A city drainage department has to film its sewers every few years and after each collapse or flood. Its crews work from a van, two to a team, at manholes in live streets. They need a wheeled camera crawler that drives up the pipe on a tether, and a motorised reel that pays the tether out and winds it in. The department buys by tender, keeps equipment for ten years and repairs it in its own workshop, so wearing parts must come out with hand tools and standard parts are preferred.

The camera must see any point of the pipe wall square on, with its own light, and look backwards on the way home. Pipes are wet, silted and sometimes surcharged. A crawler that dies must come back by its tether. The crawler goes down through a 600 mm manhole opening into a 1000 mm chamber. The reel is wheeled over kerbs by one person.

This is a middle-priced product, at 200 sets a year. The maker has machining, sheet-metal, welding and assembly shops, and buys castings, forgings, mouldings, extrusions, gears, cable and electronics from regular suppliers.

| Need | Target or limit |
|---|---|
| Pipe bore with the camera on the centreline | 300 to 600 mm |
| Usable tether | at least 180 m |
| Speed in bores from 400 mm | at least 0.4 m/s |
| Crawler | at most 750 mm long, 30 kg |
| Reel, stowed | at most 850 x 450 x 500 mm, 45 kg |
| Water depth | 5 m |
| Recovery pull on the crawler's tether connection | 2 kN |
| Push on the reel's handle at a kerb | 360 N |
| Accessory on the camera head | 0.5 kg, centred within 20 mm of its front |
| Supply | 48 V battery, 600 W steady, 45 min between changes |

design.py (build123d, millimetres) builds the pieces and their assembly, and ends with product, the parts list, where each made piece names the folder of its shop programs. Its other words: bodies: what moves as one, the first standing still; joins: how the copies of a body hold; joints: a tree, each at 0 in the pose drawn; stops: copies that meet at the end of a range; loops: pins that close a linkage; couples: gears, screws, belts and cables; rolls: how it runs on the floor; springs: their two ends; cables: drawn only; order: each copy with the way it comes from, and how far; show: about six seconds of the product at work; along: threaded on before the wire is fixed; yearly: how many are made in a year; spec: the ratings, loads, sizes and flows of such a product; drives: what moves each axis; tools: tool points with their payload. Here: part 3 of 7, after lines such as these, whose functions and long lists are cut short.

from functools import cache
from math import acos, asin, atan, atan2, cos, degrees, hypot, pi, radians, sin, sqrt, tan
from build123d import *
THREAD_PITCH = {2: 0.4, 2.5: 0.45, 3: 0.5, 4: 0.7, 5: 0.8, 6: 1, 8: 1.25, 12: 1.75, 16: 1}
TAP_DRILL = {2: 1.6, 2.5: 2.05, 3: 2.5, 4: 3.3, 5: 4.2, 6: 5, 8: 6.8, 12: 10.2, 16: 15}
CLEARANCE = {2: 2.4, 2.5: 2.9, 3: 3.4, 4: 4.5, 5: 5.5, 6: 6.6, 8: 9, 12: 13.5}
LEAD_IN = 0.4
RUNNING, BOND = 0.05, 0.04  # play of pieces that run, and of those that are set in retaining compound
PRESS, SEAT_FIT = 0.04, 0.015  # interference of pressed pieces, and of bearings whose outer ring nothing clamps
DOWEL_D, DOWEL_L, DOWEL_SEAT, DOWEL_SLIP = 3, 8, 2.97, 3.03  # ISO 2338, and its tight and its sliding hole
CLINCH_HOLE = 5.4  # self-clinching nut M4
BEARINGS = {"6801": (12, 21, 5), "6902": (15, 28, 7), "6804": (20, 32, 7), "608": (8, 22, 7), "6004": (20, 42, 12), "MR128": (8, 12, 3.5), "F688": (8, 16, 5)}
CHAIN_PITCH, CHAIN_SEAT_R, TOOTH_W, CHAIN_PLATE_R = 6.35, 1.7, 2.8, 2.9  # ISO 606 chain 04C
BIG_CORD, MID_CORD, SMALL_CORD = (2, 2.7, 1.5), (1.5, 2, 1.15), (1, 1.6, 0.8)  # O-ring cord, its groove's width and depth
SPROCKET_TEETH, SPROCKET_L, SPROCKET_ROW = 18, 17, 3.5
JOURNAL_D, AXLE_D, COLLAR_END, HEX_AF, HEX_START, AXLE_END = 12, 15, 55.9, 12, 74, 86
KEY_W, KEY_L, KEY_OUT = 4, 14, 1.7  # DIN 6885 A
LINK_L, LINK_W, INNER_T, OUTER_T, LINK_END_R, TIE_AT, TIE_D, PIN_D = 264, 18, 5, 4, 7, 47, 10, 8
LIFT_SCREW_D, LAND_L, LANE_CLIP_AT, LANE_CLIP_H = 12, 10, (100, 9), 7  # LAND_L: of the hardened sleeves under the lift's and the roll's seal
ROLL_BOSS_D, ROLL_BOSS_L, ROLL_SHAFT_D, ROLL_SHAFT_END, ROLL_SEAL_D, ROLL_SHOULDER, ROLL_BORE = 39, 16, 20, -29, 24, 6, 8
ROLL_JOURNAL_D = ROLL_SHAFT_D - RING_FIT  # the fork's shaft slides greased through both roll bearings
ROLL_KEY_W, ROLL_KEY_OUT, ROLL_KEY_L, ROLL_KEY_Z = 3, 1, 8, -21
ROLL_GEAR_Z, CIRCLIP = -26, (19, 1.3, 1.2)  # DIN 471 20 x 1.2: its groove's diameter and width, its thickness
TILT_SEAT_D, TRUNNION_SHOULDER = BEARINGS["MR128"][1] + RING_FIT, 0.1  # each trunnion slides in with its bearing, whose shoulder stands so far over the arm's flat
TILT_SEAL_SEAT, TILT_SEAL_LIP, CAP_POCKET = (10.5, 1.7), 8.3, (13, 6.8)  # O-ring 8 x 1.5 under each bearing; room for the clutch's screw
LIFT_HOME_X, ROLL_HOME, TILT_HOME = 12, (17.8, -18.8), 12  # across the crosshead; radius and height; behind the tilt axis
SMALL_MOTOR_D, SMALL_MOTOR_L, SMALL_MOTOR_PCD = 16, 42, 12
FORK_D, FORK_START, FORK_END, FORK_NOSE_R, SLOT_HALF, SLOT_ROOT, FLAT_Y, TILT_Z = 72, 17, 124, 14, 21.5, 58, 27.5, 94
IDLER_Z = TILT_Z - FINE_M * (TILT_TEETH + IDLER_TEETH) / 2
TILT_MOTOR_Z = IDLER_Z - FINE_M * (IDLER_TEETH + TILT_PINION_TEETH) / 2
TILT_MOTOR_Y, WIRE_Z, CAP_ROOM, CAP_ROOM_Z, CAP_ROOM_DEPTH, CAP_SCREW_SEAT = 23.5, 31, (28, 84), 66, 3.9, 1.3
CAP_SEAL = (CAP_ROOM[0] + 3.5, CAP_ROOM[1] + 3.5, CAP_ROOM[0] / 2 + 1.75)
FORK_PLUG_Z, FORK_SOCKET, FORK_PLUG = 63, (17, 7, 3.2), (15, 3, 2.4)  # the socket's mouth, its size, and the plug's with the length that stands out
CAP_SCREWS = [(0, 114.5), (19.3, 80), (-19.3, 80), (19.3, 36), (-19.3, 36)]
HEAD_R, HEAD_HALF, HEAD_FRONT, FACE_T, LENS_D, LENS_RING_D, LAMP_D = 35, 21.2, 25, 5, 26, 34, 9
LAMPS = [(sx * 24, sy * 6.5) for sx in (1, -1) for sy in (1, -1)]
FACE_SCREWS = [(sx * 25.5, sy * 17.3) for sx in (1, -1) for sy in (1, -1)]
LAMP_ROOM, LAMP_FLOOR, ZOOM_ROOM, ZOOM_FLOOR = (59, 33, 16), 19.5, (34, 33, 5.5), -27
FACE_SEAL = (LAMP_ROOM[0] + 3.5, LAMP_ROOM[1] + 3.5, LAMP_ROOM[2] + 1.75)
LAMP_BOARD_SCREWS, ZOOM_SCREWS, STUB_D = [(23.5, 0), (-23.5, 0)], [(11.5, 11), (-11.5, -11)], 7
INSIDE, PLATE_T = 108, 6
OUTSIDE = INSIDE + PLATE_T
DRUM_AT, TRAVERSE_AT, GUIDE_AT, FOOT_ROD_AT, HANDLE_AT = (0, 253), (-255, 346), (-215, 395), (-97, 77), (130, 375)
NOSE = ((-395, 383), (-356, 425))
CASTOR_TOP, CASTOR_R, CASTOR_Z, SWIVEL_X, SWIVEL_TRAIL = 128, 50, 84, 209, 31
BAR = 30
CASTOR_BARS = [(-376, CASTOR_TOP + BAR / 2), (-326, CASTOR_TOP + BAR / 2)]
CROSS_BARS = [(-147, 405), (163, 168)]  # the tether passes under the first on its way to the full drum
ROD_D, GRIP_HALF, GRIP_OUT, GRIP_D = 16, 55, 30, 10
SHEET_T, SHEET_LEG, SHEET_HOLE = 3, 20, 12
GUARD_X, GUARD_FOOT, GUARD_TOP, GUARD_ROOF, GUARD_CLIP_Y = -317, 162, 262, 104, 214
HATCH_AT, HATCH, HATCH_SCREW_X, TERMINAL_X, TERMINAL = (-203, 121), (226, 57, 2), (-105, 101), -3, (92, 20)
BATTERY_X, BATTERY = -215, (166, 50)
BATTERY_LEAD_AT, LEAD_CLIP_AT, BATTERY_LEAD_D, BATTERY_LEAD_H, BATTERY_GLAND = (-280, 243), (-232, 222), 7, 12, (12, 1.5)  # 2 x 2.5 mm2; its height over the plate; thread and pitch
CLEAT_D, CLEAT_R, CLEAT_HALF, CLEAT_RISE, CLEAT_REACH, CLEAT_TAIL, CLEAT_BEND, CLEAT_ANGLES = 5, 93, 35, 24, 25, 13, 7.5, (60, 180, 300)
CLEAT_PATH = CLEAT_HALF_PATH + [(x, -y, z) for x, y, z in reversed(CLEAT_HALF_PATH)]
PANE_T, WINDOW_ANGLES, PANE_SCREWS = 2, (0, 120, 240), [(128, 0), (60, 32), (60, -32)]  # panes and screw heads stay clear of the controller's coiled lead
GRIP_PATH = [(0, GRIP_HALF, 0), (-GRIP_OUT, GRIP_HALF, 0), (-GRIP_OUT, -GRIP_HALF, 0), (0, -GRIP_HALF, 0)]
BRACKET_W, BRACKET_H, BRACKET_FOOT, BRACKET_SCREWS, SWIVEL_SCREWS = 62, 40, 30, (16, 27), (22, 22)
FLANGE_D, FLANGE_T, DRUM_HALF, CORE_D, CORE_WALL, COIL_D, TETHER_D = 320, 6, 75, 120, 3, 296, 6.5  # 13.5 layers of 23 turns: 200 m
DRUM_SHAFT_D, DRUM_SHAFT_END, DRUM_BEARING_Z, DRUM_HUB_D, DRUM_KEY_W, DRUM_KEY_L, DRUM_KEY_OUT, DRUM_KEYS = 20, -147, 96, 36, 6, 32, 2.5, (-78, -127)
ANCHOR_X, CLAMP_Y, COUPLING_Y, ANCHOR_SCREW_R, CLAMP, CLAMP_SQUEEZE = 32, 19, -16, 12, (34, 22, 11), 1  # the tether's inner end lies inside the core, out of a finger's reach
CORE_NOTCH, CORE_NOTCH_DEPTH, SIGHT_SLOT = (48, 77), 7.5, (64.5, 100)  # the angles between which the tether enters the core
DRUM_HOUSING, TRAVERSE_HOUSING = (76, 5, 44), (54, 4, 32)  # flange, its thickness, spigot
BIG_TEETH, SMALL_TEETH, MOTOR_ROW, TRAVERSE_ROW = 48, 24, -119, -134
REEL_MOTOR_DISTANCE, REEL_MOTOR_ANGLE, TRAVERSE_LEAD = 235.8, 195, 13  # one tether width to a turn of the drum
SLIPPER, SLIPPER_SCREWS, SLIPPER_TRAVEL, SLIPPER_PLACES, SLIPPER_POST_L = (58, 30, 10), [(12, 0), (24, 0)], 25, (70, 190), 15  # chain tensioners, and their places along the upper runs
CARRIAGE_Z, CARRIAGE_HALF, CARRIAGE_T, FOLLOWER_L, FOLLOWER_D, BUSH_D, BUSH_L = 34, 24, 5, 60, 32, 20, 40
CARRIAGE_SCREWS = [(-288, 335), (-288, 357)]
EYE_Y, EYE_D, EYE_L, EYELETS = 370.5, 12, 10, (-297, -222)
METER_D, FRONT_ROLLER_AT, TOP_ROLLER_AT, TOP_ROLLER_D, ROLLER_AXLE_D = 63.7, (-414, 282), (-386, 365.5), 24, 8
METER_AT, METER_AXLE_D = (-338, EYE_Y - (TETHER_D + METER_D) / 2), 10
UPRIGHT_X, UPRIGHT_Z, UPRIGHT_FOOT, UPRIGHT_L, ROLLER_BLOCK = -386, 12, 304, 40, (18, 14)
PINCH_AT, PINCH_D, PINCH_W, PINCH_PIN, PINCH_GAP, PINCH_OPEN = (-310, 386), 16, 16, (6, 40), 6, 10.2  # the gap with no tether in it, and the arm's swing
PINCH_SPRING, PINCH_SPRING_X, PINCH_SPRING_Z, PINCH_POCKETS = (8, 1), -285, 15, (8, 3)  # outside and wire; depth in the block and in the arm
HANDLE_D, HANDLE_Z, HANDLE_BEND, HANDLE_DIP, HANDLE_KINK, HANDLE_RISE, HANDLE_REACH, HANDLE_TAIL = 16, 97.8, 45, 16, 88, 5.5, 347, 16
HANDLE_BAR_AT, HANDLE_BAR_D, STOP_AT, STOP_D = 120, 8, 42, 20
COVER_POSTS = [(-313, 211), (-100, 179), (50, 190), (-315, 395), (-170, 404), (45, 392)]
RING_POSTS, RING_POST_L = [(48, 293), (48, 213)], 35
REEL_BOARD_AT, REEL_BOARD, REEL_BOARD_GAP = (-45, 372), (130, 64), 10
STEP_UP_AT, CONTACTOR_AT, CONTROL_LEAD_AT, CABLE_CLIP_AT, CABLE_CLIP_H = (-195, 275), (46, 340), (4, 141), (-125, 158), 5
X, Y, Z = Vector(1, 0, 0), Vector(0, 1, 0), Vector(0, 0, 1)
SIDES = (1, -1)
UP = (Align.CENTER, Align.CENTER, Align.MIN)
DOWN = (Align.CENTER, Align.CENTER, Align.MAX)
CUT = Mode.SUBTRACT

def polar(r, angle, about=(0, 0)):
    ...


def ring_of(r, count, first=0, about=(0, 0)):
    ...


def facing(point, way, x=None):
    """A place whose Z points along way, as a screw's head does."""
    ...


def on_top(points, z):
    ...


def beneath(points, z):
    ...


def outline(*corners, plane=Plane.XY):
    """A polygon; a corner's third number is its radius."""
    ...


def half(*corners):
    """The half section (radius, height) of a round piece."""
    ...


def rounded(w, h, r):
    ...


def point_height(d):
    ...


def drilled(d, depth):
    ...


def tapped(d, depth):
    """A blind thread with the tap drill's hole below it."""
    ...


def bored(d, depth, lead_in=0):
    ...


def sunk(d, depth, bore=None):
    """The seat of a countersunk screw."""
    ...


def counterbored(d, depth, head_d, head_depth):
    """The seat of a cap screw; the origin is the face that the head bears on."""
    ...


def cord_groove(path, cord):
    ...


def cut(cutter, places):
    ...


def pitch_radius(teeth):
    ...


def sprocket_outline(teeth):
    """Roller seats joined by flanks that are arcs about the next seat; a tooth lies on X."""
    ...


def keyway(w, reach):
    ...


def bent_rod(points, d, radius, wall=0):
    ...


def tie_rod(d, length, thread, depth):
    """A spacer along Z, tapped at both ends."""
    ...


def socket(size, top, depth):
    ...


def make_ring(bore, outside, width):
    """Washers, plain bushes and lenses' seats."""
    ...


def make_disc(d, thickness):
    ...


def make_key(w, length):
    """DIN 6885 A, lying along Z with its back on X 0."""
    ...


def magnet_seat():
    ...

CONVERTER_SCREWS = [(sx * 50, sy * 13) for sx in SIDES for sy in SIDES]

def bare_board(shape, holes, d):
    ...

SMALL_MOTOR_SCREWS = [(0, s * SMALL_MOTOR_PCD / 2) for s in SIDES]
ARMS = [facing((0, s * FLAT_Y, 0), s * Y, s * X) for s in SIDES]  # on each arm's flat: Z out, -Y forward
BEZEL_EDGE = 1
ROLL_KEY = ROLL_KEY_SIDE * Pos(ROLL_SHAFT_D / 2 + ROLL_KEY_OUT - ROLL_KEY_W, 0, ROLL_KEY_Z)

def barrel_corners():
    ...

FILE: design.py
def fork_blank():
    shaft, seal, bore, neck = ROLL_JOURNAL_D / 2, ROLL_SEAL_D / 2, ROLL_BORE / 2, ROLL_SHOULDER + LAND_L
    floor, far = CIRCLIP[0] / 2, ROLL_GEAR_Z - CIRCLIP[2]
    near = far + CIRCLIP[1]
    with BuildPart() as blank:
        revolve(half((0, WIRE_Z + bore + point_height(ROLL_BORE)), (bore, WIRE_Z + bore), (bore, ROLL_SHAFT_END), (shaft - 0.5, ROLL_SHAFT_END), (shaft, ROLL_SHAFT_END + 0.5), (shaft, far), (floor, far), (floor, near), (shaft, near),
                     (shaft, neck), (seal, neck), (seal, FORK_START), *barrel_corners()), Axis.Z)
    return blank.part


def on_arm(points, z=0):
    """Places on an arm's flat, given as (across, along the roll axis)."""
    return [Pos(x, -along, z) for x, along in points]


HOME_POCKET, IDLER_SEAT = (6, 4.5), 4.5  # both are blind, for the arm is a wall of the gas space


def make_fork():
    seat_w = BEARINGS["MR128"][2]
    upper, lower = ARMS
    arm = FLAT_Y - SLOT_HALF
    with BuildPart() as fork:
        add(fork_blank())
        with Locations((0, 0, SLOT_ROOT)):
            Box(FORK_D, 2 * SLOT_HALF, FORK_END, align=UP, mode=CUT)
        cut(make_key(ROLL_KEY_W, ROLL_KEY_L), [ROLL_KEY])
        for flat in ARMS:
            with Locations(flat):
                Box(FORK_D, 3 * FORK_END, 20, align=UP, mode=CUT)
            cut(cord_groove(CAP_SEAL, SMALL_CORD), [flat * p for p in on_arm([(0, CAP_ROOM_Z)])])
            cut(bored(TILT_SEAT_D, seat_w, 0.3), [flat * p for p in on_arm([(0, TILT_Z)])])
            cut(bored(TILT_SEAL_SEAT[0], seat_w + TILT_SEAL_SEAT[1]), [flat * p for p in on_arm([(0, TILT_Z)])])
            cut(bored(TILT_SEAL_LIP, arm), [flat * p for p in on_arm([(0, TILT_Z)])])
            cut(bored(2, arm), [flat * p for p in on_arm(CAP_SCREWS[:3])])
            cut(tapped(2, 5.5), [flat * p for p in on_arm(CAP_SCREWS[3:])])
        # the tilt motor's well and the wires' way
        cut(bored(SMALL_MOTOR_D + 0.5, FLAT_Y + TILT_MOTOR_Y), [lower * p for p in on_arm([(0, TILT_MOTOR_Z)])])
        cut(bored(7, FLAT_Y), [lower * p for p in on_arm([(0, WIRE_Z)])])
        cut(bored(*HOME_POCKET), [lower * p for p in on_arm([(0, TILT_Z - TILT_HOME)])])
        cut(bored(6.1, arm), [upper * p for p in on_arm([(0, TILT_MOTOR_Z)])])
        cut(counterbored(2, 3, 4, 2), [upper * p for p in on_arm([(y, TILT_MOTOR_Z) for _, y in SMALL_MOTOR_SCREWS], -2)])
        for d, depth in ((DOWEL_SEAT, IDLER_SEAT), (DOWEL_D - 0.2, IDLER_SEAT + 0.5)):
            cut(bored(d, depth), [upper * p for p in on_arm([(0, IDLER_Z)])])
    return fork.part


def make_fork_socket():
    """Lies under the lower cap, with the leads of head, tilt motor and home switch in it; its mouth is on Y 0"""
    (width, length, height), (plug_w, _, plug_h) = FORK_SOCKET, FORK_PLUG
    with BuildPart() as body:
        Box(width, length, height, align=(Align.CENTER, Align.MAX, Align.MIN))
        with Locations((0, 0, height / 2)):
            Box(plug_w, length, plug_h, mode=CUT)
    return body.part


def make_fork_plug():
    """Ends the slip ring's leads; friction holds it in its socket"""
    width, out, height = FORK_PLUG
    with BuildPart() as plug:
        with Locations((0, out, FORK_SOCKET[2] / 2)):
            Box(width + PRESS, out + FORK_SOCKET[1] / 2, height, align=(Align.CENTER, Align.MAX, Align.CENTER))
    return plug.part


@cache
def make_fork_cap():
    """Completes the fork's round outline over gears and wires; Z is out of the arm's flat."""
    with BuildPart() as cap:
        revolve(ARMS[0].inverse() * half((0, FORK_START), *barrel_corners()), Axis((0, 0, -FLAT_Y), Y))
        split(bisect_by=Plane.XY, keep=Keep.TOP)
        extrude(Pos(0, -CAP_ROOM_Z) * rounded(*CAP_ROOM, CAP_ROOM[0] / 2), CAP_ROOM_DEPTH, mode=CUT)
        cut(bored(*CAP_POCKET), beneath([(0, -TILT_Z)], 0))
        cut(counterbored(2, CAP_SCREW_SEAT, 4, 8), on_arm(CAP_SCREWS, CAP_SCREW_SEAT))
    return cap.part


def head_outline():
    with BuildSketch() as sketch:
        Circle(HEAD_R)
        Rectangle(2 * HEAD_R, 2 * HEAD_HALF, mode=Mode.INTERSECT)
        fillet([v for v in sketch.vertices() if abs(v.Y) > 1], 3)
    return sketch.sketch


HEAD_ENDS = [facing((0, s * HEAD_HALF, 0), s * Y) for s in SIDES]
TILT_MAGNET = facing((0, -HEAD_HALF, -TILT_HOME), -Y)

def make_head():
    """Origin where the roll and tilt axes cross."""
    with BuildPart() as head:
        extrude(Plane.XY.offset(-HEAD_R) * head_outline(), HEAD_R + HEAD_FRONT, dir=Z)
        with BuildSketch(Plane.XZ):
            Circle(HEAD_R - 0.5)
            add(outline((-HEAD_R - 1, 8), (-HEAD_R + 0.5, 0), (HEAD_R - 0.5, 0), (HEAD_R + 1, 8), (HEAD_R + 1, HEAD_FRONT), (-HEAD_R - 1, HEAD_FRONT)))
        extrude(amount=HEAD_HALF, both=True, mode=Mode.INTERSECT)
        extrude(Plane.XY.offset(LAMP_FLOOR) * rounded(*LAMP_ROOM), HEAD_FRONT, mode=CUT)
        extrude(Plane.XY.offset(ZOOM_FLOOR) * rounded(*ZOOM_ROOM), 2 * HEAD_R, mode=CUT)
        cut(cord_groove(FACE_SEAL, SMALL_CORD), [Pos(0, 0, HEAD_FRONT)])
        cut(tapped(2, 6), on_top(FACE_SCREWS, HEAD_FRONT) + on_top(LAMP_BOARD_SCREWS, LAMP_FLOOR))
        cut(bored(STUB_D, 6, 0.3), HEAD_ENDS)
        cut(magnet_seat(), [TILT_MAGNET])
    return head.part


GLASS_D, GLASS_T, RING_T = 30, 2, 2


def make_face_plate():
    with BuildPart() as face:
        extrude(head_outline(), FACE_T, dir=Z)
        chamfer(face.edges().group_by(Axis.Z)[-1], BEZEL_EDGE)
        for d, depth in ((LENS_RING_D, RING_T), (GLASS_D + 0.1, RING_T + GLASS_T), (LENS_D, FACE_T)):
            cut(bored(d, depth), [Pos(0, 0, FACE_T)])
        cut(bored(LAMP_D, 3), on_top(LAMPS, FACE_T))
        cut(bored(LAMP_D - 2, FACE_T), on_top(LAMPS, FACE_T))
        cut(counterbored(2, FACE_T, 4, 2), on_top(FACE_SCREWS, FACE_T - 2))
    return face.part


def make_window_ring():
    r = (LENS_RING_D + PRESS) / 2
    with BuildPart() as ring:
        revolve(half((LENS_D / 2, 0), (r - 0.3, 0), (r, 0.5), (r, RING_T + 0.2), (r - 0.4, RING_T + 0.6), (LENS_D / 2 + 1.2, RING_T + 0.6), (LENS_D / 2, RING_T - 0.6)), Axis.Z)
    return ring.part


LENS_HOLE = 22


def lamp_board_outline():
    with BuildSketch() as sketch:
        add(rounded(LAMP_ROOM[0] - 0.6, LAMP_ROOM[1] - 0.6, LAMP_ROOM[2] - 0.3))
        Circle(LENS_HOLE / 2, mode=CUT)
    return sketch.sketch


def make_lamp_board():
    return bare_board(lamp_board_outline(), LAMP_BOARD_SCREWS + ZOOM_SCREWS, 2.2)


def make_zoom_block():
    """Hangs behind the lamp board, its lens through the board's hole"""
    with BuildPart() as block:
        extrude(rounded(30, 28, 4), -43)
        Cylinder(LENS_HOLE / 2 - 0.5, 5.5, align=UP)
        cut(bored(2, 6), on_top(ZOOM_SCREWS, 0))
    return block.part


# ---------------------------------------------------------------- reel frame
def along(point, angle, forward, aside=0):
    return polar(aside, angle + 90, polar(forward, angle, point))


NOSE_ANGLE = degrees(atan2(NOSE[1][1] - NOSE[0][1], NOSE[1][0] - NOSE[0][0]))
# each folded panel: middle of its outer face, the way its width runs (its tabs lie to the left), width, its screws along the width
PANELS = {
    "nose": (((NOSE[0][0] + NOSE[1][0]) / 2, (NOSE[0][1] + NOSE[1][1]) / 2), NOSE_ANGLE + 180, 56, (-10, 14)),
    "back": ((-182, 251), 139, 52, (-19, 19)),
    "tray": ((BATTERY_X, HATCH_AT[1] - BATTERY[1] / 2), 180, 170, (-65, 65)),
    "guard": ((GUARD_X, (GUARD_FOOT + GUARD_TOP) / 2 - 4), 270, GUARD_TOP - GUARD_FOOT - 8, (-20, 14)),
}
PANEL_SCREWS = [along(at, angle, s, SHEET_HOLE) for at, angle, _, screws in PANELS.values() for s in screws]
FRAME_SCREWS = CASTOR_BARS + CROSS_BARS + [GUIDE_AT, FOOT_ROD_AT]
BRACKET_BOLTS = [(SWIVEL_X + s * BRACKET_SCREWS[0], CASTOR_TOP + BRACKET_SCREWS[1]) for s in SIDES]
DRUM_HOUSING_SCREWS, TRAVERSE_HOUSING_SCREWS = ring_of(32, 3, 60), ring_of(21.5, 3, 0)
HANDLE_STOP = along(HANDLE_AT, -HANDLE_DIP, STOP_AT, -(HANDLE_D + STOP_D) / 2)
REEL_MOTOR_AT = polar(REEL_MOTOR_DISTANCE, REEL_MOTOR_ANGLE, DRUM_AT)
REEL_MOTOR_SCREWS = ring_of(20, 4, 45)
REEL_BOARD_SCREWS = [(sx * 60, sy * 27) for sx in SIDES for sy in SIDES]
CLEAT_FEET = [along(DRUM_AT, a, CLEAT_R, s * CLEAT_HALF) for a in CLEAT_ANGLES for s in SIDES]
PANE_HOLES = [along(DRUM_AT, a, *screw) for a in WINDOW_ANGLES for screw in PANE_SCREWS]
HATCH_SCREWS = [(HATCH_AT[0] + x, HATCH_AT[1]) for x in HATCH_SCREW_X]
WIRE_WAYS, WIRE_WAY_D, WIRE_WAY_PITCH = {"battery": (-281, 241), "controller": (-281, 211), "motor": (-275, 181), "encoder": (-270, 282)}, 20, 1.5  # a gland for each lead
CONTACTOR_SCREWS = [(0, s * 24) for s in SIDES]
TRAVERSE_OFFSET = (TRAVERSE_AT[0] - DRUM_AT[0], TRAVERSE_AT[1] - DRUM_AT[1])
TRAVERSE_ANGLE = degrees(atan2(TRAVERSE_OFFSET[1], TRAVERSE_OFFSET[0]))
REEL_CHAINS = [(REEL_MOTOR_ANGLE, BIG_TEETH, SPROCKET_TEETH, REEL_MOTOR_DISTANCE), (TRAVERSE_ANGLE, SMALL_TEETH, BIG_TEETH, hypot(*TRAVERSE_OFFSET))]
PLATE_SCREW_AT = (138, 356)


def shifted(points, by):
    return [(x + by[0], y + by[1]) for x, y in points]


def on_upper_run(chain, run):
    """A point on the back of a chain, so far from the drum's sprocket, and the angle that points away from the chain."""
    angle, teeth_1, teeth_2, distance = chain
    out = angle - degrees(acos((pitch_radius(teeth_1) - pitch_radius(teeth_2)) / distance))
    return along(DRUM_AT, out, pitch_radius(teeth_1) + CHAIN_PLATE_R + RUNNING, run), out


SLIPPER_NOSES = [on_upper_run(chain, run) for chain, run in zip(REEL_CHAINS, SLIPPER_PLACES)]
SLIPPER_HOLES = [along(nose, out, *screw) for nose, out in SLIPPER_NOSES for screw in SLIPPER_SCREWS]


def plate_outline():
    """Both side plates, with the openings that they share."""
    with BuildSketch() as plate:
        with BuildLine():
            Polyline((-395, 368), *NOSE, (10, NOSE[1][1]))
            ThreePointArc((10, NOSE[1][1]), (173, 357), (240, 195))
            Polyline((240, 195), (240, CASTOR_TOP), (150, CASTOR_TOP))
            ThreePointArc((150, CASTOR_TOP), (124, 124), (100, 111))
            ThreePointArc((100, 111), (15, 74), (-80, 62))
            Line((-80, 62), (-230, 62))
            ThreePointArc((-230, 62), (-312, 73), (-383, 106))
            ThreePointArc((-383, 106), (-389, 113), (-391, 122))
            Polyline((-391, 122), (-391, 184), (-386, 189), (-376, 190))
            ThreePointArc((-376, 190), (-351, 201), (-340, 226))
            ThreePointArc((-340, 226), (-341, 287), (-357, 343))
            ThreePointArc((-357, 343), (-368, 357), (-386, 362))
            ThreePointArc((-386, 362), (-392, 364), (-395, 368))
        make_face()
        with Locations(DRUM_AT):
            Circle(DRUM_HOUSING[2] / 2 + 0.15, mode=CUT)
        with Locations(TRAVERSE_AT):
            Circle(TRAVERSE_HOUSING[2] / 2 + 0.15, mode=CUT)
    return plate.sketch


def near_outline():
    with BuildSketch() as plate:
        add(plate_outline())
        with Locations(DRUM_AT):
            with PolarLocations(0, 3):
                add(outline((42, -18, 6), (112, -47, 6), (128, 0, 110), (112, 47, 6), (42, 18, 6)), mode=CUT)
        with BuildLine(mode=Mode.PRIVATE) as slot:
            ThreePointArc((-317, 387), (-313, 357), (-300, 330))
        SlotArc(slot.line.edge(), 34, mode=CUT)
        with Locations((BATTERY_X, HATCH_AT[1])):
            RectangleRounded(BATTERY[0] + 0.6, BATTERY[1] + 0.6, 3, mode=CUT)
    return plate.sketch


def far_outline():
    with BuildSketch() as plate:
        add(plate_outline())
        with Locations(REEL_MOTOR_AT):
            Circle(13.15, mode=CUT)
        with Locations(*WIRE_WAYS.values()):
            Circle(WIRE_WAY_D / 2, mode=CUT)
    return plate.sketch


def side_plate(shape, outer):
    """outer places the screws on the outer face."""
    with BuildPart() as plate:
        extrude(shape, PLATE_T, dir=Z)
        cut(sunk(6, PLATE_T), outer(FRAME_SCREWS + [HANDLE_AT]))
        cut(sunk(4, PLATE_T), outer(PANEL_SCREWS))
        cut(bored(CLEARANCE[5], PLATE_T), outer(BRACKET_BOLTS))
        cut(bored(5, PLATE_T), outer(shifted(DRUM_HOUSING_SCREWS, DRUM_AT)))
        cut(bored(8, PLATE_T), outer([HANDLE_STOP]))
        cut(bored(4, PLATE_T), outer(shifted(TRAVERSE_HOUSING_SCREWS, TRAVERSE_AT)))
    return plate.part


def make_near_plate():
    outer = lambda points: on_top(points, PLATE_T)
    with BuildPart() as plate:
        add(side_plate(near_outline(), outer))
        cut(bored(CLEARANCE[5], PLATE_T), outer(CLEAT_FEET))
        cut(bored(4, PLATE_T), outer(HATCH_SCREWS + PANE_HOLES + [LEAD_CLIP_AT, PLATE_SCREW_AT]))
        cut(bored(8, PLATE_T), outer([CONTROL_LEAD_AT]))
        cut(bored(BATTERY_GLAND[0], PLATE_T), outer([BATTERY_LEAD_AT]))
    return plate.part


def make_far_plate():
    outer = lambda points: beneath(points, 0)
    with BuildPart() as plate:
        add(side_plate(far_outline(), outer))
        cut(sunk(5, PLATE_T), outer(shifted(REEL_MOTOR_SCREWS, REEL_MOTOR_AT)))
        cut(bored(5, PLATE_T), outer(SLIPPER_HOLES))
        cut(bored(4, PLATE_T), outer(COVER_POSTS + RING_POSTS + shifted(CONTACTOR_SCREWS, CONTACTOR_AT)))
        cut(bored(3, PLATE_T), outer(shifted(REEL_BOARD_SCREWS, REEL_BOARD_AT) + shifted(CONVERTER_SCREWS, STEP_UP_AT)))
    return plate.part


def bar_corners():
    """Slot profile 30 x 30 with 8 mm slots: one side's corners, turned four times."""
    h = BAR / 2
    slot = [(h, 13.5), (h, 4), (h - 2.2, 4), (h - 2.2, 8), (h - 4.5, 8), (6, 3.5)]
    side = [(x, -y) for x, y in slot] + slot[::-1]
    return [(x * cos(a) - y * sin(a), x * sin(a) + y * cos(a)) for a in (0, pi / 2, pi, 3 * pi / 2) for x, y in side]


@cache
def make_cross_bar():
    with BuildPart() as bar:
        extrude(outline(*bar_corners()), INSIDE, both=True)
        Cylinder(TAP_DRILL[6] / 2, 2 * INSIDE, mode=CUT)
        cut(bored(6, 16), [facing((0, 0, s * INSIDE), s * Z) for s in SIDES])
    return bar.part


@cache
def make_castor_bar():
    with BuildPart() as bar:
        add(make_cross_bar())
        cut(bored(CLEARANCE[6], BAR), [facing((0, BAR / 2, s * CASTOR_Z), Y) for s in SIDES])
        cut(bored(CLEARANCE[5], BAR), [facing((BAR / 2, 0, s * GRIP_HALF), X) for s in SIDES])
    return bar.part


@cache
def make_cross_rod():
    return tie_rod(ROD_D, 2 * INSIDE, 6, 16)


def channel(width, screws):
    """A panel between the side plates: its outer face on Y 0, a tab folded toward Y at each end."""
    t, r = SHEET_T, SHEET_T
    section = [(0, -INSIDE, r + t), (0, INSIDE, r + t), (SHEET_LEG, INSIDE), (SHEET_LEG, INSIDE - t), (t, INSIDE - t, r), (t, t - INSIDE, r), (SHEET_LEG, t - INSIDE), (SHEET_LEG, -INSIDE)]
    with BuildPart() as panel:
        extrude(outline(*section, plane=Plane.YZ), width / 2, both=True)
        cut(bored(CLINCH_HOLE, t), [facing((x, SHEET_HOLE, s * INSIDE), s * Z) for x in screws for s in SIDES])
    return panel.part


def make_nose_panel():
    return channel(*PANELS["nose"][2:])


def make_back_guard():
    return channel(*PANELS["back"][2:])


def make_battery_tray():
    return channel(*PANELS["tray"][2:])


ROOF_HALF, ROOF_TOP = INSIDE - 10, PANELS["guard"][0][1] - GUARD_TOP


def make_front_guard():
    """Covers the motor; its roof is folded back from the upper edge."""
    width, t = PANELS["guard"][2], SHEET_T
    with BuildPart() as guard:
        add(channel(*PANELS["guard"][2:]))
        roof = outline((-width / 2, 0), (ROOF_TOP, 0, 2 * t), (ROOF_TOP, GUARD_ROOF), (ROOF_TOP + t, GUARD_ROOF), (ROOF_TOP + t, t, t), (-width / 2, t))
        extrude(roof, ROOF_HALF, both=True)
    return guard.part


def make_hatch():
    with BuildPart() as hatch:
        with BuildSketch():
            RectangleRounded(*HATCH[:2], 6)
            with Locations((TERMINAL_X, 0)):
                RectangleRounded(TERMINAL[0] + 0.6, TERMINAL[1] + 0.6, 6, mode=CUT)
            with Locations(*[(x, 0) for x in HATCH_SCREW_X]):
                Circle(CLEARANCE[4] / 2, mode=CUT)
        extrude(amount=HATCH[2])
    return hatch.part


@cache
def make_drum_pane():
    """Keeps fingers off the drum's spokes; X runs outward from the drum's axis"""
    with BuildPart() as pane:
        extrude(outline((30, -26, 10), (119, -63, 14), (141, 0, 122), (119, 63, 14), (30, 26, 10)), PANE_T, dir=Z)
        cut(bored(CLEARANCE[4], PANE_T), on_top(PANE_SCREWS, PANE_T))
    return pane.part


def make_battery():
    """Its terminal block stands through the hatch; the origin is behind the hatch's middle."""
    with BuildPart() as pack:
        extrude(Pos(BATTERY_X - HATCH_AT[0], 0) * rounded(*BATTERY, 3), -(OUTSIDE + INSIDE - 0.2))
        extrude(Pos(TERMINAL_X, 0) * rounded(*TERMINAL, 6), 7)
        for x, d, h in ((2, 13, 16), (29, 18, 14), (29, 8, 17)):
            with Locations((x, 0)):
                Cylinder(d / 2, h, align=UP)
    return pack.part


BATTERY_LEAD_R = BATTERY_LEAD_D / 2 + 0.1  # of the bores that it passes


def make_lead_plug():
    """The battery lead's two-part metal coupling, along Z."""
    with BuildPart() as plug:
        revolve(half((BATTERY_LEAD_R, 0), (5, 0), (7.5, 6), (7.5, 14), (6, 14), (6, 26), (7.5, 26), (7.5, 40), (6, 40), (6, 52), (7.5, 52), (7.5, 60), (5, 66), (BATTERY_LEAD_R, 66)), Axis.Z)
    return plug.part


def make_battery_gland():
    """Elbow gland M12 whose lead leaves along X."""
    r, top = BATTERY_GLAND[0] / 2, BATTERY_LEAD_H + 7.5
    with BuildPart() as gland:
        revolve(half((0, -PLATE_T), (r, -PLATE_T), (r, 0), (7.5, 0), (7.5, top, 1.5), (0, top)), Axis.Z)
        with Locations(facing((0, 0, BATTERY_LEAD_H), X)):
            Cylinder(5.5, 16, align=UP)
            Cylinder(BATTERY_LEAD_R, 16, align=UP, mode=CUT)
        with Locations((0, 0, BATTERY_LEAD_H)):
            Cylinder(BATTERY_LEAD_R + 0.4, BATTERY_LEAD_H + PLATE_T, align=DOWN, mode=CUT)
    return gland.part


def make_lead_clip():
    """Screw-in eye for the battery lead."""
    with BuildPart() as clip:
        revolve(half((0, -6), (2, -6), (2, 0), (9, 0), (9, 2), (3, 3), (3, 6), (0, 6)), Axis.Z)
        with Locations((0, 0, BATTERY_LEAD_H)):
            Torus(5.5, 1.8, rotation=(90, 0, 0))
    return clip.part


@cache
def make_cable_clip():
    """One keeps the controller's lead off the drum's flange, one anchors the carriage's lead on the front guard; the lead runs along X."""
    with BuildPart() as clip:
        Box(20, 14, 1.5, align=UP)
        Box(8, 8, CABLE_CLIP_H + 4, align=UP)
        with Locations((0, 0, CABLE_CLIP_H)):
            Cylinder(2.6, 8, rotation=(0, 90, 0), mode=CUT)
            Box(8, 3.5, 4, align=UP, mode=CUT)
    return clip.part


@cache
def make_cleat():
    return bent_rod(CLEAT_PATH, CLEAT_D, CLEAT_BEND)


GRIP_BEND = 15


def make_grip():
    with BuildPart() as grip:
        add(bent_rod(GRIP_PATH, GRIP_D, GRIP_BEND))
        cut(tapped(5, 10), [facing(GRIP_PATH[k], X) for k in (0, -1)])
    return grip.part


@cache
def make_castor_bracket():
    """Against the side plate on Z 0, on the castor's plate on Y 0."""
    t = SHEET_T
    with BuildPart() as bracket:
        extrude(outline((0, 0, 2 * t), (BRACKET_H, 0), (BRACKET_H, t), (t, t, t), (t, BRACKET_FOOT), (0, BRACKET_FOOT), plane=Plane.YZ), BRACKET_W / 2, both=True)
        cut(bored(CLEARANCE[5], t), on_top([(s * BRACKET_SCREWS[0], BRACKET_SCREWS[1]) for s in SIDES], t))
        cut(bored(CLEARANCE[6], t), [facing((s * SWIVEL_SCREWS[0], t, SWIVEL_SCREWS[1] - PLATE_T / 2), Y) for s in SIDES])
    return bracket.part


@cache
def make_gusset():
    up, out = BRACKET_H - SHEET_T - 2, BRACKET_FOOT - SHEET_T - 2
    with BuildPart() as gusset:
        extrude(outline((4, 0), (up, 0), (up, 3), (3, out), (0, out), (0, 4)), SHEET_T, dir=Z)
    return gusset.part


# ---------------------------------------------------------------- castors: origin on top of the plate, Z up, the wheel's axle along Y
CASTOR_DROP, CASTOR_W, CASTOR_PLATE_T = CASTOR_TOP - CASTOR_R, 30, 3
FIXED_CASTOR_X = (CASTOR_BARS[0][0] + CASTOR_BARS[1][0]) / 2
FIXED_CASTOR_BOLTS = [(x - FIXED_CASTOR_X, 0) for x, _ in CASTOR_BARS]
SWIVEL_BOLTS = [(sx * SWIVEL_SCREWS[0], sy * SWIVEL_SCREWS[1]) for sx in SIDES for sy in SIDES]


def castor_legs(top, left, right, axle):
    with BuildPart() as legs:
        side = outline((left, top), (right, top), (axle + 9, -CASTOR_DROP - 12, 10), (axle - 9, -CASTOR_DROP - 12, 10), plane=Plane.XZ)
        for s in SIDES:
            extrude(Pos(0, s * (CASTOR_W / 2 + 1.5), 0) * side, 1.25, both=True)
        with Locations(facing((axle, 0, -CASTOR_DROP), Y)):
            Cylinder(5, CASTOR_W + 6)
        for s in SIDES:
            extrude(facing((axle, s * (CASTOR_W / 2 + 2.75), -CASTOR_DROP), s * Y) * socket(12, 0, 0), 4)
    return legs.part


def castor_plate(w, d, bolts):
    """With a weld nut under each bolt hole."""
    with BuildPart() as plate:
        extrude(rounded(w, d, 5), -CASTOR_PLATE_T)
        with Locations(*bolts):
            Cylinder(5, 9, align=DOWN)
            Cylinder(3, 9, align=DOWN, mode=CUT)
    return plate.part


@cache
def make_fixed_castor():
    with BuildPart() as castor:
        add(castor_plate(76, 44, FIXED_CASTOR_BOLTS))
        add(castor_legs(-CASTOR_PLATE_T, -32, 32, 0))
    return castor.part


@cache
def make_swivel_plate():
    with BuildPart() as castor:
        add(castor_plate(64, 64, SWIVEL_BOLTS))
        revolve(half((0, -3), (24, -3), (24, -10.9), (6, -10.9), (6, -16.1), (10, -16.1), (10, -19), (0, -19)), Axis.Z)
    return castor.part


@cache
def make_swivel_fork():
    """With the pedal of its brake."""
    with BuildPart() as fork:
        add(make_ring(12.1, 52, 5).moved(Pos(0, 0, -16)))
        add(castor_legs(-13, -18, 44, SWIVEL_TRAIL))
        extrude(outline((22, -15), (50, -15), (68, -11), (68, -13), (50, -17), (22, -17), plane=Plane.XZ), CASTOR_W / 2 + 1, both=True)
    return fork.part


@cache
def make_castor_wheel():
    w = CASTOR_W / 2
    with BuildPart() as wheel:
        revolve(half((5.05, -w), (13, -w), (13, 6 - w), (34, 6 - w), (37, 1 - w), (41, 1 - w), (41, w - 1), (37, w - 1), (34, w - 6), (13, w - 6), (13, w), (5.05, w)), Axis.Z)
    return wheel.part


@cache
def make_castor_tread():
    w = CASTOR_W / 2 - 1
    with BuildPart() as tread:
        revolve(half((41, -w), (CASTOR_R, -w, 7), (CASTOR_R, w, 7), (41, w)), Axis.Z)
    return tread.part


# ---------------------------------------------------------------- drum
HUB_SCREWS, TIE_RODS, DRUM_HUB_FLANGE = ring_of(28, 4), ring_of(CORE_D / 2 - CORE_WALL - TIE_D / 2 - 0.03, 4), 7
DRUM_KEYWAY, DRUM_BORE, SHAFT_WIRE_Z, SHAFT_BORE = DRUM_SHAFT_D / 2 + DRUM_KEY_OUT + 0.3, DRUM_SHAFT_D + 0.03, 40, 10
SHAFT_GLAND_D, SHAFT_FLAT, SHAFT_FLAT_L, ANCHOR_SCREWS = 6, 8.5, 12, [(s * ANCHOR_SCREW_R, 0) for s in SIDES]
ANCHOR_PLACES = beneath([(ANCHOR_X, y) for y in (CLAMP_Y, COUPLING_Y)], 0)  # on the near flange's inner face
SHAFT_GLAND = facing((-SHAFT_FLAT, 0, SHAFT_WIRE_Z), -X, Z)


def bearing_housing(size, bearing, start, lip, screws, d):
    """Flange on the plate's inner face (Z 0), spigot through the plate, bearing from inside at Z start."""
    flange, t, spigot = size
    _, ring, width = BEARINGS[bearing]
    seat = ring - SEAT_FIT
    body = [(flange / 2, -t), (ring / 2 + 5, -t), (ring / 2 + 5, start)] if start < -t else [(flange / 2, -t)]
    with BuildPart() as housing:
        revolve(half((lip / 2, PLATE_T), (spigot / 2 - 0.5, PLATE_T), (spigot / 2, PLATE_T - 0.5), (spigot / 2, 0), (flange / 2, 0), *body, (seat / 2 + LEAD_IN, start), (seat / 2, start + LEAD_IN), (seat / 2, start + width), (lip / 2, start + width)), Axis.Z)
        cut(bored(CLEARANCE[d], t), on_top(screws, 0))
    return housing.part


@cache
def make_drum_housing():
    return bearing_housing(DRUM_HOUSING, "6004", DRUM_BEARING_Z - INSIDE, 36, DRUM_HOUSING_SCREWS, 5)


@cache
def make_traverse_housing():
    return bearing_housing(TRAVERSE_HOUSING, "6801", -TRAVERSE_HOUSING[1], 18, TRAVERSE_HOUSING_SCREWS, 4)


END_SCREW, END_WASHER_T = 12, 8


def drum_shaft_blank():
    """From ground tube 20 x 5, h6."""
    r, edge, bore, thread = DRUM_SHAFT_D / 2, 0.6, SHAFT_BORE / 2, INSIDE - 15
    core, below = TAP_DRILL[END_SCREW] / 2, thread - 2 * THREAD_PITCH[END_SCREW]
    with BuildPart() as shaft:
        revolve(half((bore, DRUM_SHAFT_END), (r - edge, DRUM_SHAFT_END), (r, DRUM_SHAFT_END + edge), (r, INSIDE - edge), (r - edge, INSIDE), (END_SCREW / 2, INSIDE), (END_SCREW / 2, thread), (core, thread), (core, below), (bore, below - point_height(2 * (core - bore)))), Axis.Z)
    return shaft.part


def make_drum_shaft():
    """The slip ring's leads run through it, and out through a gland inside the core"""
    with BuildPart() as shaft:
        add(drum_shaft_blank())
        cut(make_key(DRUM_KEY_W, DRUM_KEY_L), [Pos(DRUM_SHAFT_D / 2 + DRUM_KEY_OUT - DRUM_KEY_W, 0, z) for z in DRUM_KEYS])
        with Locations(SHAFT_GLAND):
            Box(SHAFT_FLAT_L, DRUM_SHAFT_D, 5, align=UP, mode=CUT)
        cut(bored(SHAFT_GLAND_D, SHAFT_FLAT - 2), [SHAFT_GLAND])
    return shaft.part


def make_shaft_gland():
    """Cable gland M6 for a lead of 3 mm; its O-ring lies on the shaft's flat"""
    r = SHAFT_GLAND_D / 2
    with BuildPart() as gland:
        extrude(socket(8, 0, 0), 2.5)
        revolve(half((0, -4), (r, -4), (r, 2.5), (3.8, 2.5), (3.8, 8, 1.5), (0, 8)), Axis.Z)
        Cylinder(1.5, 20, mode=CUT)
    return gland.part


DRUM_HUB_IN, DRUM_HUB_OUT = -21, DRUM_BEARING_Z - DRUM_HALF - FLANGE_T - 0.1


def drum_hub_blank():
    bore, boss = DRUM_BORE / 2, DRUM_HUB_D / 2
    with BuildPart() as hub:
        revolve(half((bore, DRUM_HUB_IN + 0.5), (bore + 0.5, DRUM_HUB_IN), (boss - 0.5, DRUM_HUB_IN), (boss, DRUM_HUB_IN + 0.5), (boss, 0), (35, 0), (35, DRUM_HUB_FLANGE), (15.5, DRUM_HUB_FLANGE), (15.5, DRUM_HUB_OUT), (bore + 0.5, DRUM_HUB_OUT), (bore, DRUM_HUB_OUT - 0.5)), Axis.Z)
    return hub.part


@cache
def make_drum_hub():
    """Z 0 lies on the drum flange's outer face"""
    with BuildPart() as hub:
        add(drum_hub_blank())
        extrude(keyway(DRUM_KEY_W, DRUM_KEYWAY), 30, both=True, mode=CUT)
        cut(bored(CLEARANCE[5], DRUM_HUB_FLANGE), on_top(HUB_SCREWS, DRUM_HUB_FLANGE))
    return hub.part


@cache
def make_drum_flange():
    """Z 0 is its inner face; behind the side plate's windows nothing stands out of the outer one."""
    with BuildPart() as flange:
        with BuildSketch():
            Circle(FLANGE_D / 2)
            Circle(DRUM_HUB_D / 2 + 0.15, mode=CUT)
            with PolarLocations(0, 4):
                add(outline((78, -24, 8), (132, -48, 8), (146, 0, 130), (132, 48, 8), (78, 24, 8)), mode=CUT)
            with PolarLocations(SIGHT_SLOT[0], 1, SIGHT_SLOT[1]):
                SlotOverall(30, 8, rotation=90, mode=CUT)  # the last turns show through it
        extrude(amount=FLANGE_T)
        cut(sunk(5, FLANGE_T), on_top(TIE_RODS, FLANGE_T))
        cut(bored(5, FLANGE_T), on_top(HUB_SCREWS, FLANGE_T) + [place * p for place in ANCHOR_PLACES for p in on_top(ANCHOR_SCREWS, 0)])
    return flange.part


def make_tether_clamp():
    """Squeezes jacket and aramid cord against the flange, behind the three turns that never leave the core"""
    width, length, height = CLAMP
    with BuildPart() as clamp:
        extrude(rounded(width, length, 6), height)
        Box(TETHER_D, length, TETHER_D - CLAMP_SQUEEZE, align=UP, mode=CUT)
        cut(bored(CLEARANCE[5], height), on_top(ANCHOR_SCREWS, height))
    return clamp.part


COUPLING, COUPLING_FOOT = (14, 40, 14), 3


def make_tether_coupling():
    """Joins the tether to the slip ring's leads, free of its pull"""
    with BuildPart() as coupling:
        extrude(rounded(*COUPLING[:2], 3), COUPLING[2])
        extrude(rounded(2 * ANCHOR_SCREW_R + 12, 12, 6), COUPLING_FOOT)
        cut(bored(CLEARANCE[5], COUPLING_FOOT), on_top(ANCHOR_SCREWS, COUPLING_FOOT))
    return coupling.part


CORE_SCREWS = [facing((*polar(CORE_D / 2 - 0.3, a), 0), (*polar(1, a), 0)) for a in range(0, 360, 90)]  # take the torque from the ties


def drum_core_blank():
    with BuildPart() as tube:
        Cylinder(CORE_D / 2, 2 * DRUM_HALF)
        Cylinder(CORE_D / 2 - CORE_WALL, 2 * DRUM_HALF, mode=CUT)
    return tube.part


def make_drum_core():
    """The tether's inner end is laid into the notch before the near flange goes on"""
    with BuildPart() as core:
        add(drum_core_blank())
        extrude(outline((0, 0), *[polar(CORE_D, a) for a in CORE_NOTCH], plane=Plane.XY.offset(DRUM_HALF)), CORE_NOTCH_DEPTH, dir=-Z, mode=CUT)
        cut(sunk(4, 2 * CORE_WALL), CORE_SCREWS)
    return core.part


@cache
def make_drum_tie():
    with BuildPart() as tie:
        add(tie_rod(TIE_D, 2 * DRUM_HALF, 5, 12))
        cut(bored(4, TIE_D), [facing((TIE_D / 2, 0, 0), X)])
    return tie.part


def make_tether_coil():
    """The tether as it lies wound on the drum, in one solid"""
    turns = round(2 * DRUM_HALF / TETHER_D)
    pitch, r = (2 * DRUM_HALF - 1) / turns, COIL_D / 2
    edge = lambda k: (r - 2.5, (k - turns / 2) * pitch)
    with BuildPart() as coil:
        with BuildSketch(Plane.XZ):
            with BuildLine():
                Polyline(edge(0), (CORE_D / 2, edge(0)[1]), (CORE_D / 2, edge(turns)[1]), edge(turns))
                for k in range(turns):
                    ThreePointArc(edge(k), (r, edge(k + 0.5)[1]), edge(k + 1))
            make_face()
        revolve(axis=Axis.Z)
    return coil.part


def make_end_washer():
    """Its screw's 8 mm socket takes a hand crank; winding in tightens the screw."""
    with BuildPart() as washer:
        revolve(half((0, 0), (15, 0), (15, END_WASHER_T - 0.5), (14.5, END_WASHER_T), (0, END_WASHER_T)), Axis.Z)
        cut(sunk(END_SCREW, END_WASHER_T), [Pos(0, 0, END_WASHER_T)])
    return washer.part


DRUM_SPACER_L, DRUM_SPROCKET_L = 3, 20


def make_drum_spacer():
    return make_ring(DRUM_SHAFT_D + 0.1, 26, DRUM_SPACER_L)


def stock_sprocket(teeth, bore, hub, start, end, key=0, set_at=None, phase=0):
    """Teeth about Z 0, with a hub from start to end"""
    with BuildPart() as wheel:
        extrude(Rot(0, 0, phase) * sprocket_outline(teeth), TOOTH_W / 2, both=True)
        add(make_disc(hub, end - start).moved(Pos(0, 0, start)))
        Cylinder(bore / 2 + 0.015, 50, mode=CUT)
        if key:
            extrude(keyway(key, DRUM_KEYWAY), 25, both=True, mode=CUT)
        if set_at:
            cut(bored(5, hub / 2), [facing((0, hub / 2, set_at), Y)])
    return wheel.part


SPROCKET_JOINT, SET_SCREW_OFFSET = -INSIDE - DRUM_SPACER_L - DRUM_SPROCKET_L, 8


def make_drum_sprocket():
    """Keyed to the shaft, so that the motor's brake holds the drum both ways and its encoder counts every turn."""
    start = SPROCKET_JOINT - MOTOR_ROW
    return stock_sprocket(BIG_TEETH, DRUM_SHAFT_D, 34, start, start + DRUM_SPROCKET_L, DRUM_KEY_W, phase=REEL_MOTOR_ANGLE)


@cache
def make_chain_tensioner():
    """Slides on its slot against the back of a chain, and two screws clamp it; the origin is its nose"""
    length, width, t = SLIPPER
    first, last = SLIPPER_SCREWS[0][0], SLIPPER_SCREWS[1][0] + SLIPPER_TRAVEL
    with BuildPart() as slipper:
        with BuildSketch():
            with Locations((length / 2, 0)):
                SlotOverall(length, width)
            with Locations(((first + last) / 2, 0)):
                SlotCenterToCenter(last - first, CLEARANCE[5], mode=CUT)
        extrude(amount=t)
    return slipper.part


def make_take_off_sprocket():
    return stock_sprocket(SMALL_TEETH, DRUM_SHAFT_D, 36, DRUM_SHAFT_END + 1 - TRAVERSE_ROW, SPROCKET_JOINT - TRAVERSE_ROW, DRUM_KEY_W, -SET_SCREW_OFFSET, TRAVERSE_ANGLE)


def make_traverse_sprocket():
    return stock_sprocket(BIG_TEETH, JOURNAL_D, 28, -3, 15, set_at=SET_SCREW_OFFSET)


REEL_SHAFT_L = -MOTOR_ROW - SPROCKET_ROW + SPROCKET_L - INSIDE


def make_reel_motor():
    """With the battery out, a hand reaches the lever that latches its brake open for the crank"""
    with BuildPart() as motor:
        revolve(half((8.03, 4), (13, 4), (13, 0), (26, 0), (26, -62), (27.5, -62), (27.5, -165), (22, -165), (22, -185), (0, -185), (0, -15.1), (10, -15.1), (10, -11.9), (8.03, -11.9)), Axis.Z)
        extrude(Pos(0, 28, -174) * rounded(8, 24, 4), 4)
        cut(bored(5, 10), on_top(REEL_MOTOR_SCREWS, 0))
    return motor.part


def make_reel_shaft():
    shoulder = REEL_SHAFT_L - SPROCKET_L
    with BuildPart() as shaft:
        revolve(half((0, -15), (9.5, -15), (9.5, -12), (8, -12), (8, shoulder), (6, shoulder), (6, REEL_SHAFT_L - 0.3), (0, REEL_SHAFT_L - 0.3)), Axis.Z)
        cut(make_key(KEY_W, KEY_L), [Pos(JOURNAL_D / 2 + KEY_OUT - KEY_W, 0, shoulder + SPROCKET_L / 2)])
        cut(bored(4, 10), [Pos(0, 0, REEL_SHAFT_L - 0.3)])
    return shaft.part


RING_SCREWS = ring_of(17.5, 3)


def make_ring_bracket():
    """Holds the slip ring's case still"""
    (x, high), (_, low) = shifted(RING_POSTS, (0, -DRUM_AT[1]))
    with BuildPart() as bracket:
        with BuildSketch():
            add(outline((-25, -18, 10), (x + 8, low - 12, 8), (x + 8, high + 12, 8), (-25, 18, 10)))
            Circle(8, mode=CUT)
            with Locations((x, high), (x, low)):
                Circle(CLEARANCE[4] / 2, mode=CUT)
        extrude(amount=SHEET_T)
        cut(bored(3, SHEET_T), on_top(RING_SCREWS, SHEET_T))
    return bracket.part


def make_ring_stator():
    with BuildPart() as ring:
        revolve(half((5.03, 0), (22, 0), (22, -2.5), (11, -2.5), (11, -21), (0, -21), (0, -12.1), (7, -12.1), (7, -9.9), (5.03, -9.9)), Axis.Z)
        cut(bored(CLEARANCE[3], 2.5), on_top(RING_SCREWS, 0))
    return ring.part

def make_ring_rotor():
    with BuildPart() as ring:
        revolve(half((0, -12), (6.5, -12), (6.5, -10), (4.9, -10), (4.9, 14.5), (4.4, 15), (3.5, 15), (3.5, 0), (0, 0)), Axis.Z)
    return ring.part


# ---------------------------------------------------------------- level wind
TRAVERSE_D, TRAVERSE_SHOULDER = 20, INSIDE - TRAVERSE_HOUSING[1]
TRAVERSE_STROKE = DRUM_HALF - 3.5  # each way, to where the follower turns round: eleven leads in all
TRAVERSE_LIMIT = TRAVERSE_SHOULDER - FOLLOWER_L / 2  # 2.5 further on it would meet a housing


def make_traverse_screw():
    """Self-reversing screw with bearing journals and a flat for its sprocket; its crossed grooves are left off"""
    r, j, end = TRAVERSE_D / 2, JOURNAL_D / 2, TRAVERSE_SHOULDER - 0.1
    with BuildPart() as screw:
        revolve(half((0, TRAVERSE_ROW - 3), (j, TRAVERSE_ROW - 3), (j, -end), (7.3, -end), (7.3, 2 - end), (r, 2 - end), (r, end - 2), (7.3, end - 2), (7.3, end), (j, end), (j, OUTSIDE - 1), (j - 1, OUTSIDE), (0, OUTSIDE)), Axis.Z)
        with Locations((0, j, TRAVERSE_ROW - 3)):
            Box(JOURNAL_D, 2, 17, align=UP, mode=CUT)
        cut(drilled(4, 3), [Pos(0, 0, OUTSIDE)])
    return screw.part


def make_follower():
    return make_ring(TRAVERSE_D + 0.1, FOLLOWER_D, FOLLOWER_L)


BLOCK_FRONT, BLOCK_TOP = -42, 33
PINCH_SPRINGS = [(PINCH_SPRING_X, s * PINCH_SPRING_Z) for s in SIDES]


def make_carriage_block():
    """Origin on the traverse screw"""
    (gx, gy), = shifted([GUIDE_AT], (-TRAVERSE_AT[0], -TRAVERSE_AT[1]))
    screws = shifted(CARRIAGE_SCREWS, (-TRAVERSE_AT[0], -TRAVERSE_AT[1]))
    with BuildPart() as block:
        extrude(outline((BLOCK_FRONT, -21, 6), (22, -21, 14), (gx + 15, gy - 12, 10), (gx + 15, gy + 15, 14), (gx - 16, gy + 15, 12), (0, BLOCK_TOP, 10), (BLOCK_FRONT, BLOCK_TOP, 6)), CARRIAGE_HALF, both=True)
        cut(bored(FOLLOWER_D - PRESS, 2 * CARRIAGE_HALF, LEAD_IN), [Pos(0, 0, CARRIAGE_HALF)])
        cut(bored(BUSH_D, 2 * CARRIAGE_HALF, LEAD_IN), [Pos(gx, gy, CARRIAGE_HALF)])
        cut(tapped(5, 10), on_top(screws, CARRIAGE_HALF) + beneath(screws, -CARRIAGE_HALF))
        cut(bored(EYE_D, 98), [facing((EYELETS[0] - TRAVERSE_AT[0], EYE_Y - TRAVERSE_AT[1], 0), -X)])
        cut(bored(PINCH_SPRING[0] + 0.5, PINCH_POCKETS[0]), [facing((x - TRAVERSE_AT[0], BLOCK_TOP, z), Y) for x, z in PINCH_SPRINGS])
    return block.part


@cache
def make_eyelet():
    """Keeps the tether off the edges of the carriage's bore"""
    r = EYE_D / 2 - RUNNING
    with BuildPart() as eyelet:
        revolve(half((r, 0), (r, EYE_L), (r - 0.3, EYE_L), (4, EYE_L - 3, 3), (4, 3, 3), (r - 0.3, 0)), Axis.Z)
    return eyelet.part


ENCODER_SCREWS = ring_of(14, 3, 90, METER_AT)
ROLLER_BLOCK_SCREWS = [(UPRIGHT_X + s * 4.5, UPRIGHT_FOOT - ROLLER_BLOCK[1] / 2) for s in SIDES]
ROLLER_AXLES = [FRONT_ROLLER_AT, TOP_ROLLER_AT, PINCH_AT]


@cache
def make_carriage_plate():
    with BuildPart() as plate:
        with BuildSketch():
            add(outline((-429, 268, 13), (-310, 268, 20), (-279, 305, 20), (-279, 395, 10), (-322, 395, 10), (-345, 379, 20), (-399, 379, 12), (-401, 298, 8), (-429, 296, 13)))
            for places, d in ((CARRIAGE_SCREWS, 5), (ROLLER_AXLES, 4)):
                with Locations(*places):
                    Circle(CLEARANCE[d] / 2, mode=CUT)
        extrude(amount=CARRIAGE_T)
        cut(bored(CLEARANCE[3], CARRIAGE_T), on_top(ENCODER_SCREWS + ROLLER_BLOCK_SCREWS, CARRIAGE_T))
        cut(bored(BEARINGS["F688"][1] - SEAT_FIT, CARRIAGE_T), on_top([METER_AT], CARRIAGE_T))
    return plate.part


def make_roller_block():
    """Carries the two upright rollers; its top is Y 0."""
    w, h = ROLLER_BLOCK
    with BuildPart() as block:
        Box(w, h, 2 * CARRIAGE_HALF, align=(Align.CENTER, Align.MAX, Align.CENTER))
        cut(bored(6, h), [facing((0, 0, s * UPRIGHT_Z), Y) for s in SIDES])
        cut(tapped(3, 6), [facing((x - UPRIGHT_X, -h / 2, s * CARRIAGE_HALF), s * Z) for x, _ in ROLLER_BLOCK_SCREWS for s in SIDES])
    return block.part


@cache
def make_roller_axle():
    return tie_rod(ROLLER_AXLE_D, 2 * CARRIAGE_HALF, 4, 9)


ROLLER_BORE, ROLLER_HALF = ROLLER_AXLE_D + 0.1, CARRIAGE_HALF - 0.2


def roller(d, length, waist=0, axle=ROLLER_AXLE_D):
    r, end, bore = d / 2, length / 2, (axle + 0.1) / 2
    middle = [(r, 7 - end), (r - waist, 13 - end), (r - waist, end - 13), (r, end - 7)] if waist else []
    with BuildPart() as part:
        revolve(half((bore, -end), (r - 1, -end), (r, 1 - end), *middle, (r, end - 1), (r - 1, end), (bore, end)), Axis.Z)
    return part.part


def make_front_roller():
    return roller(30, 2 * ROLLER_HALF, 2)


def make_top_roller():
    return roller(TOP_ROLLER_D, 2 * ROLLER_HALF)


def make_pinch_roller():
    return roller(PINCH_D, PINCH_W, axle=PINCH_PIN[0])


# seen from the arm's pivot: the roller, the block's front, and the underside of the arm's tail
PINCH_ROLLER = (METER_AT[0] - PINCH_AT[0], METER_AT[1] + (METER_D + PINCH_D) / 2 + PINCH_GAP - PINCH_AT[1])
PINCH_HEEL, PINCH_TAIL = TRAVERSE_AT[0] + BLOCK_FRONT - PINCH_AT[0], -1.5
PINCH_SEATS = (TRAVERSE_AT[1] + BLOCK_TOP - PINCH_POCKETS[0], PINCH_AT[1] + PINCH_TAIL + PINCH_POCKETS[1])
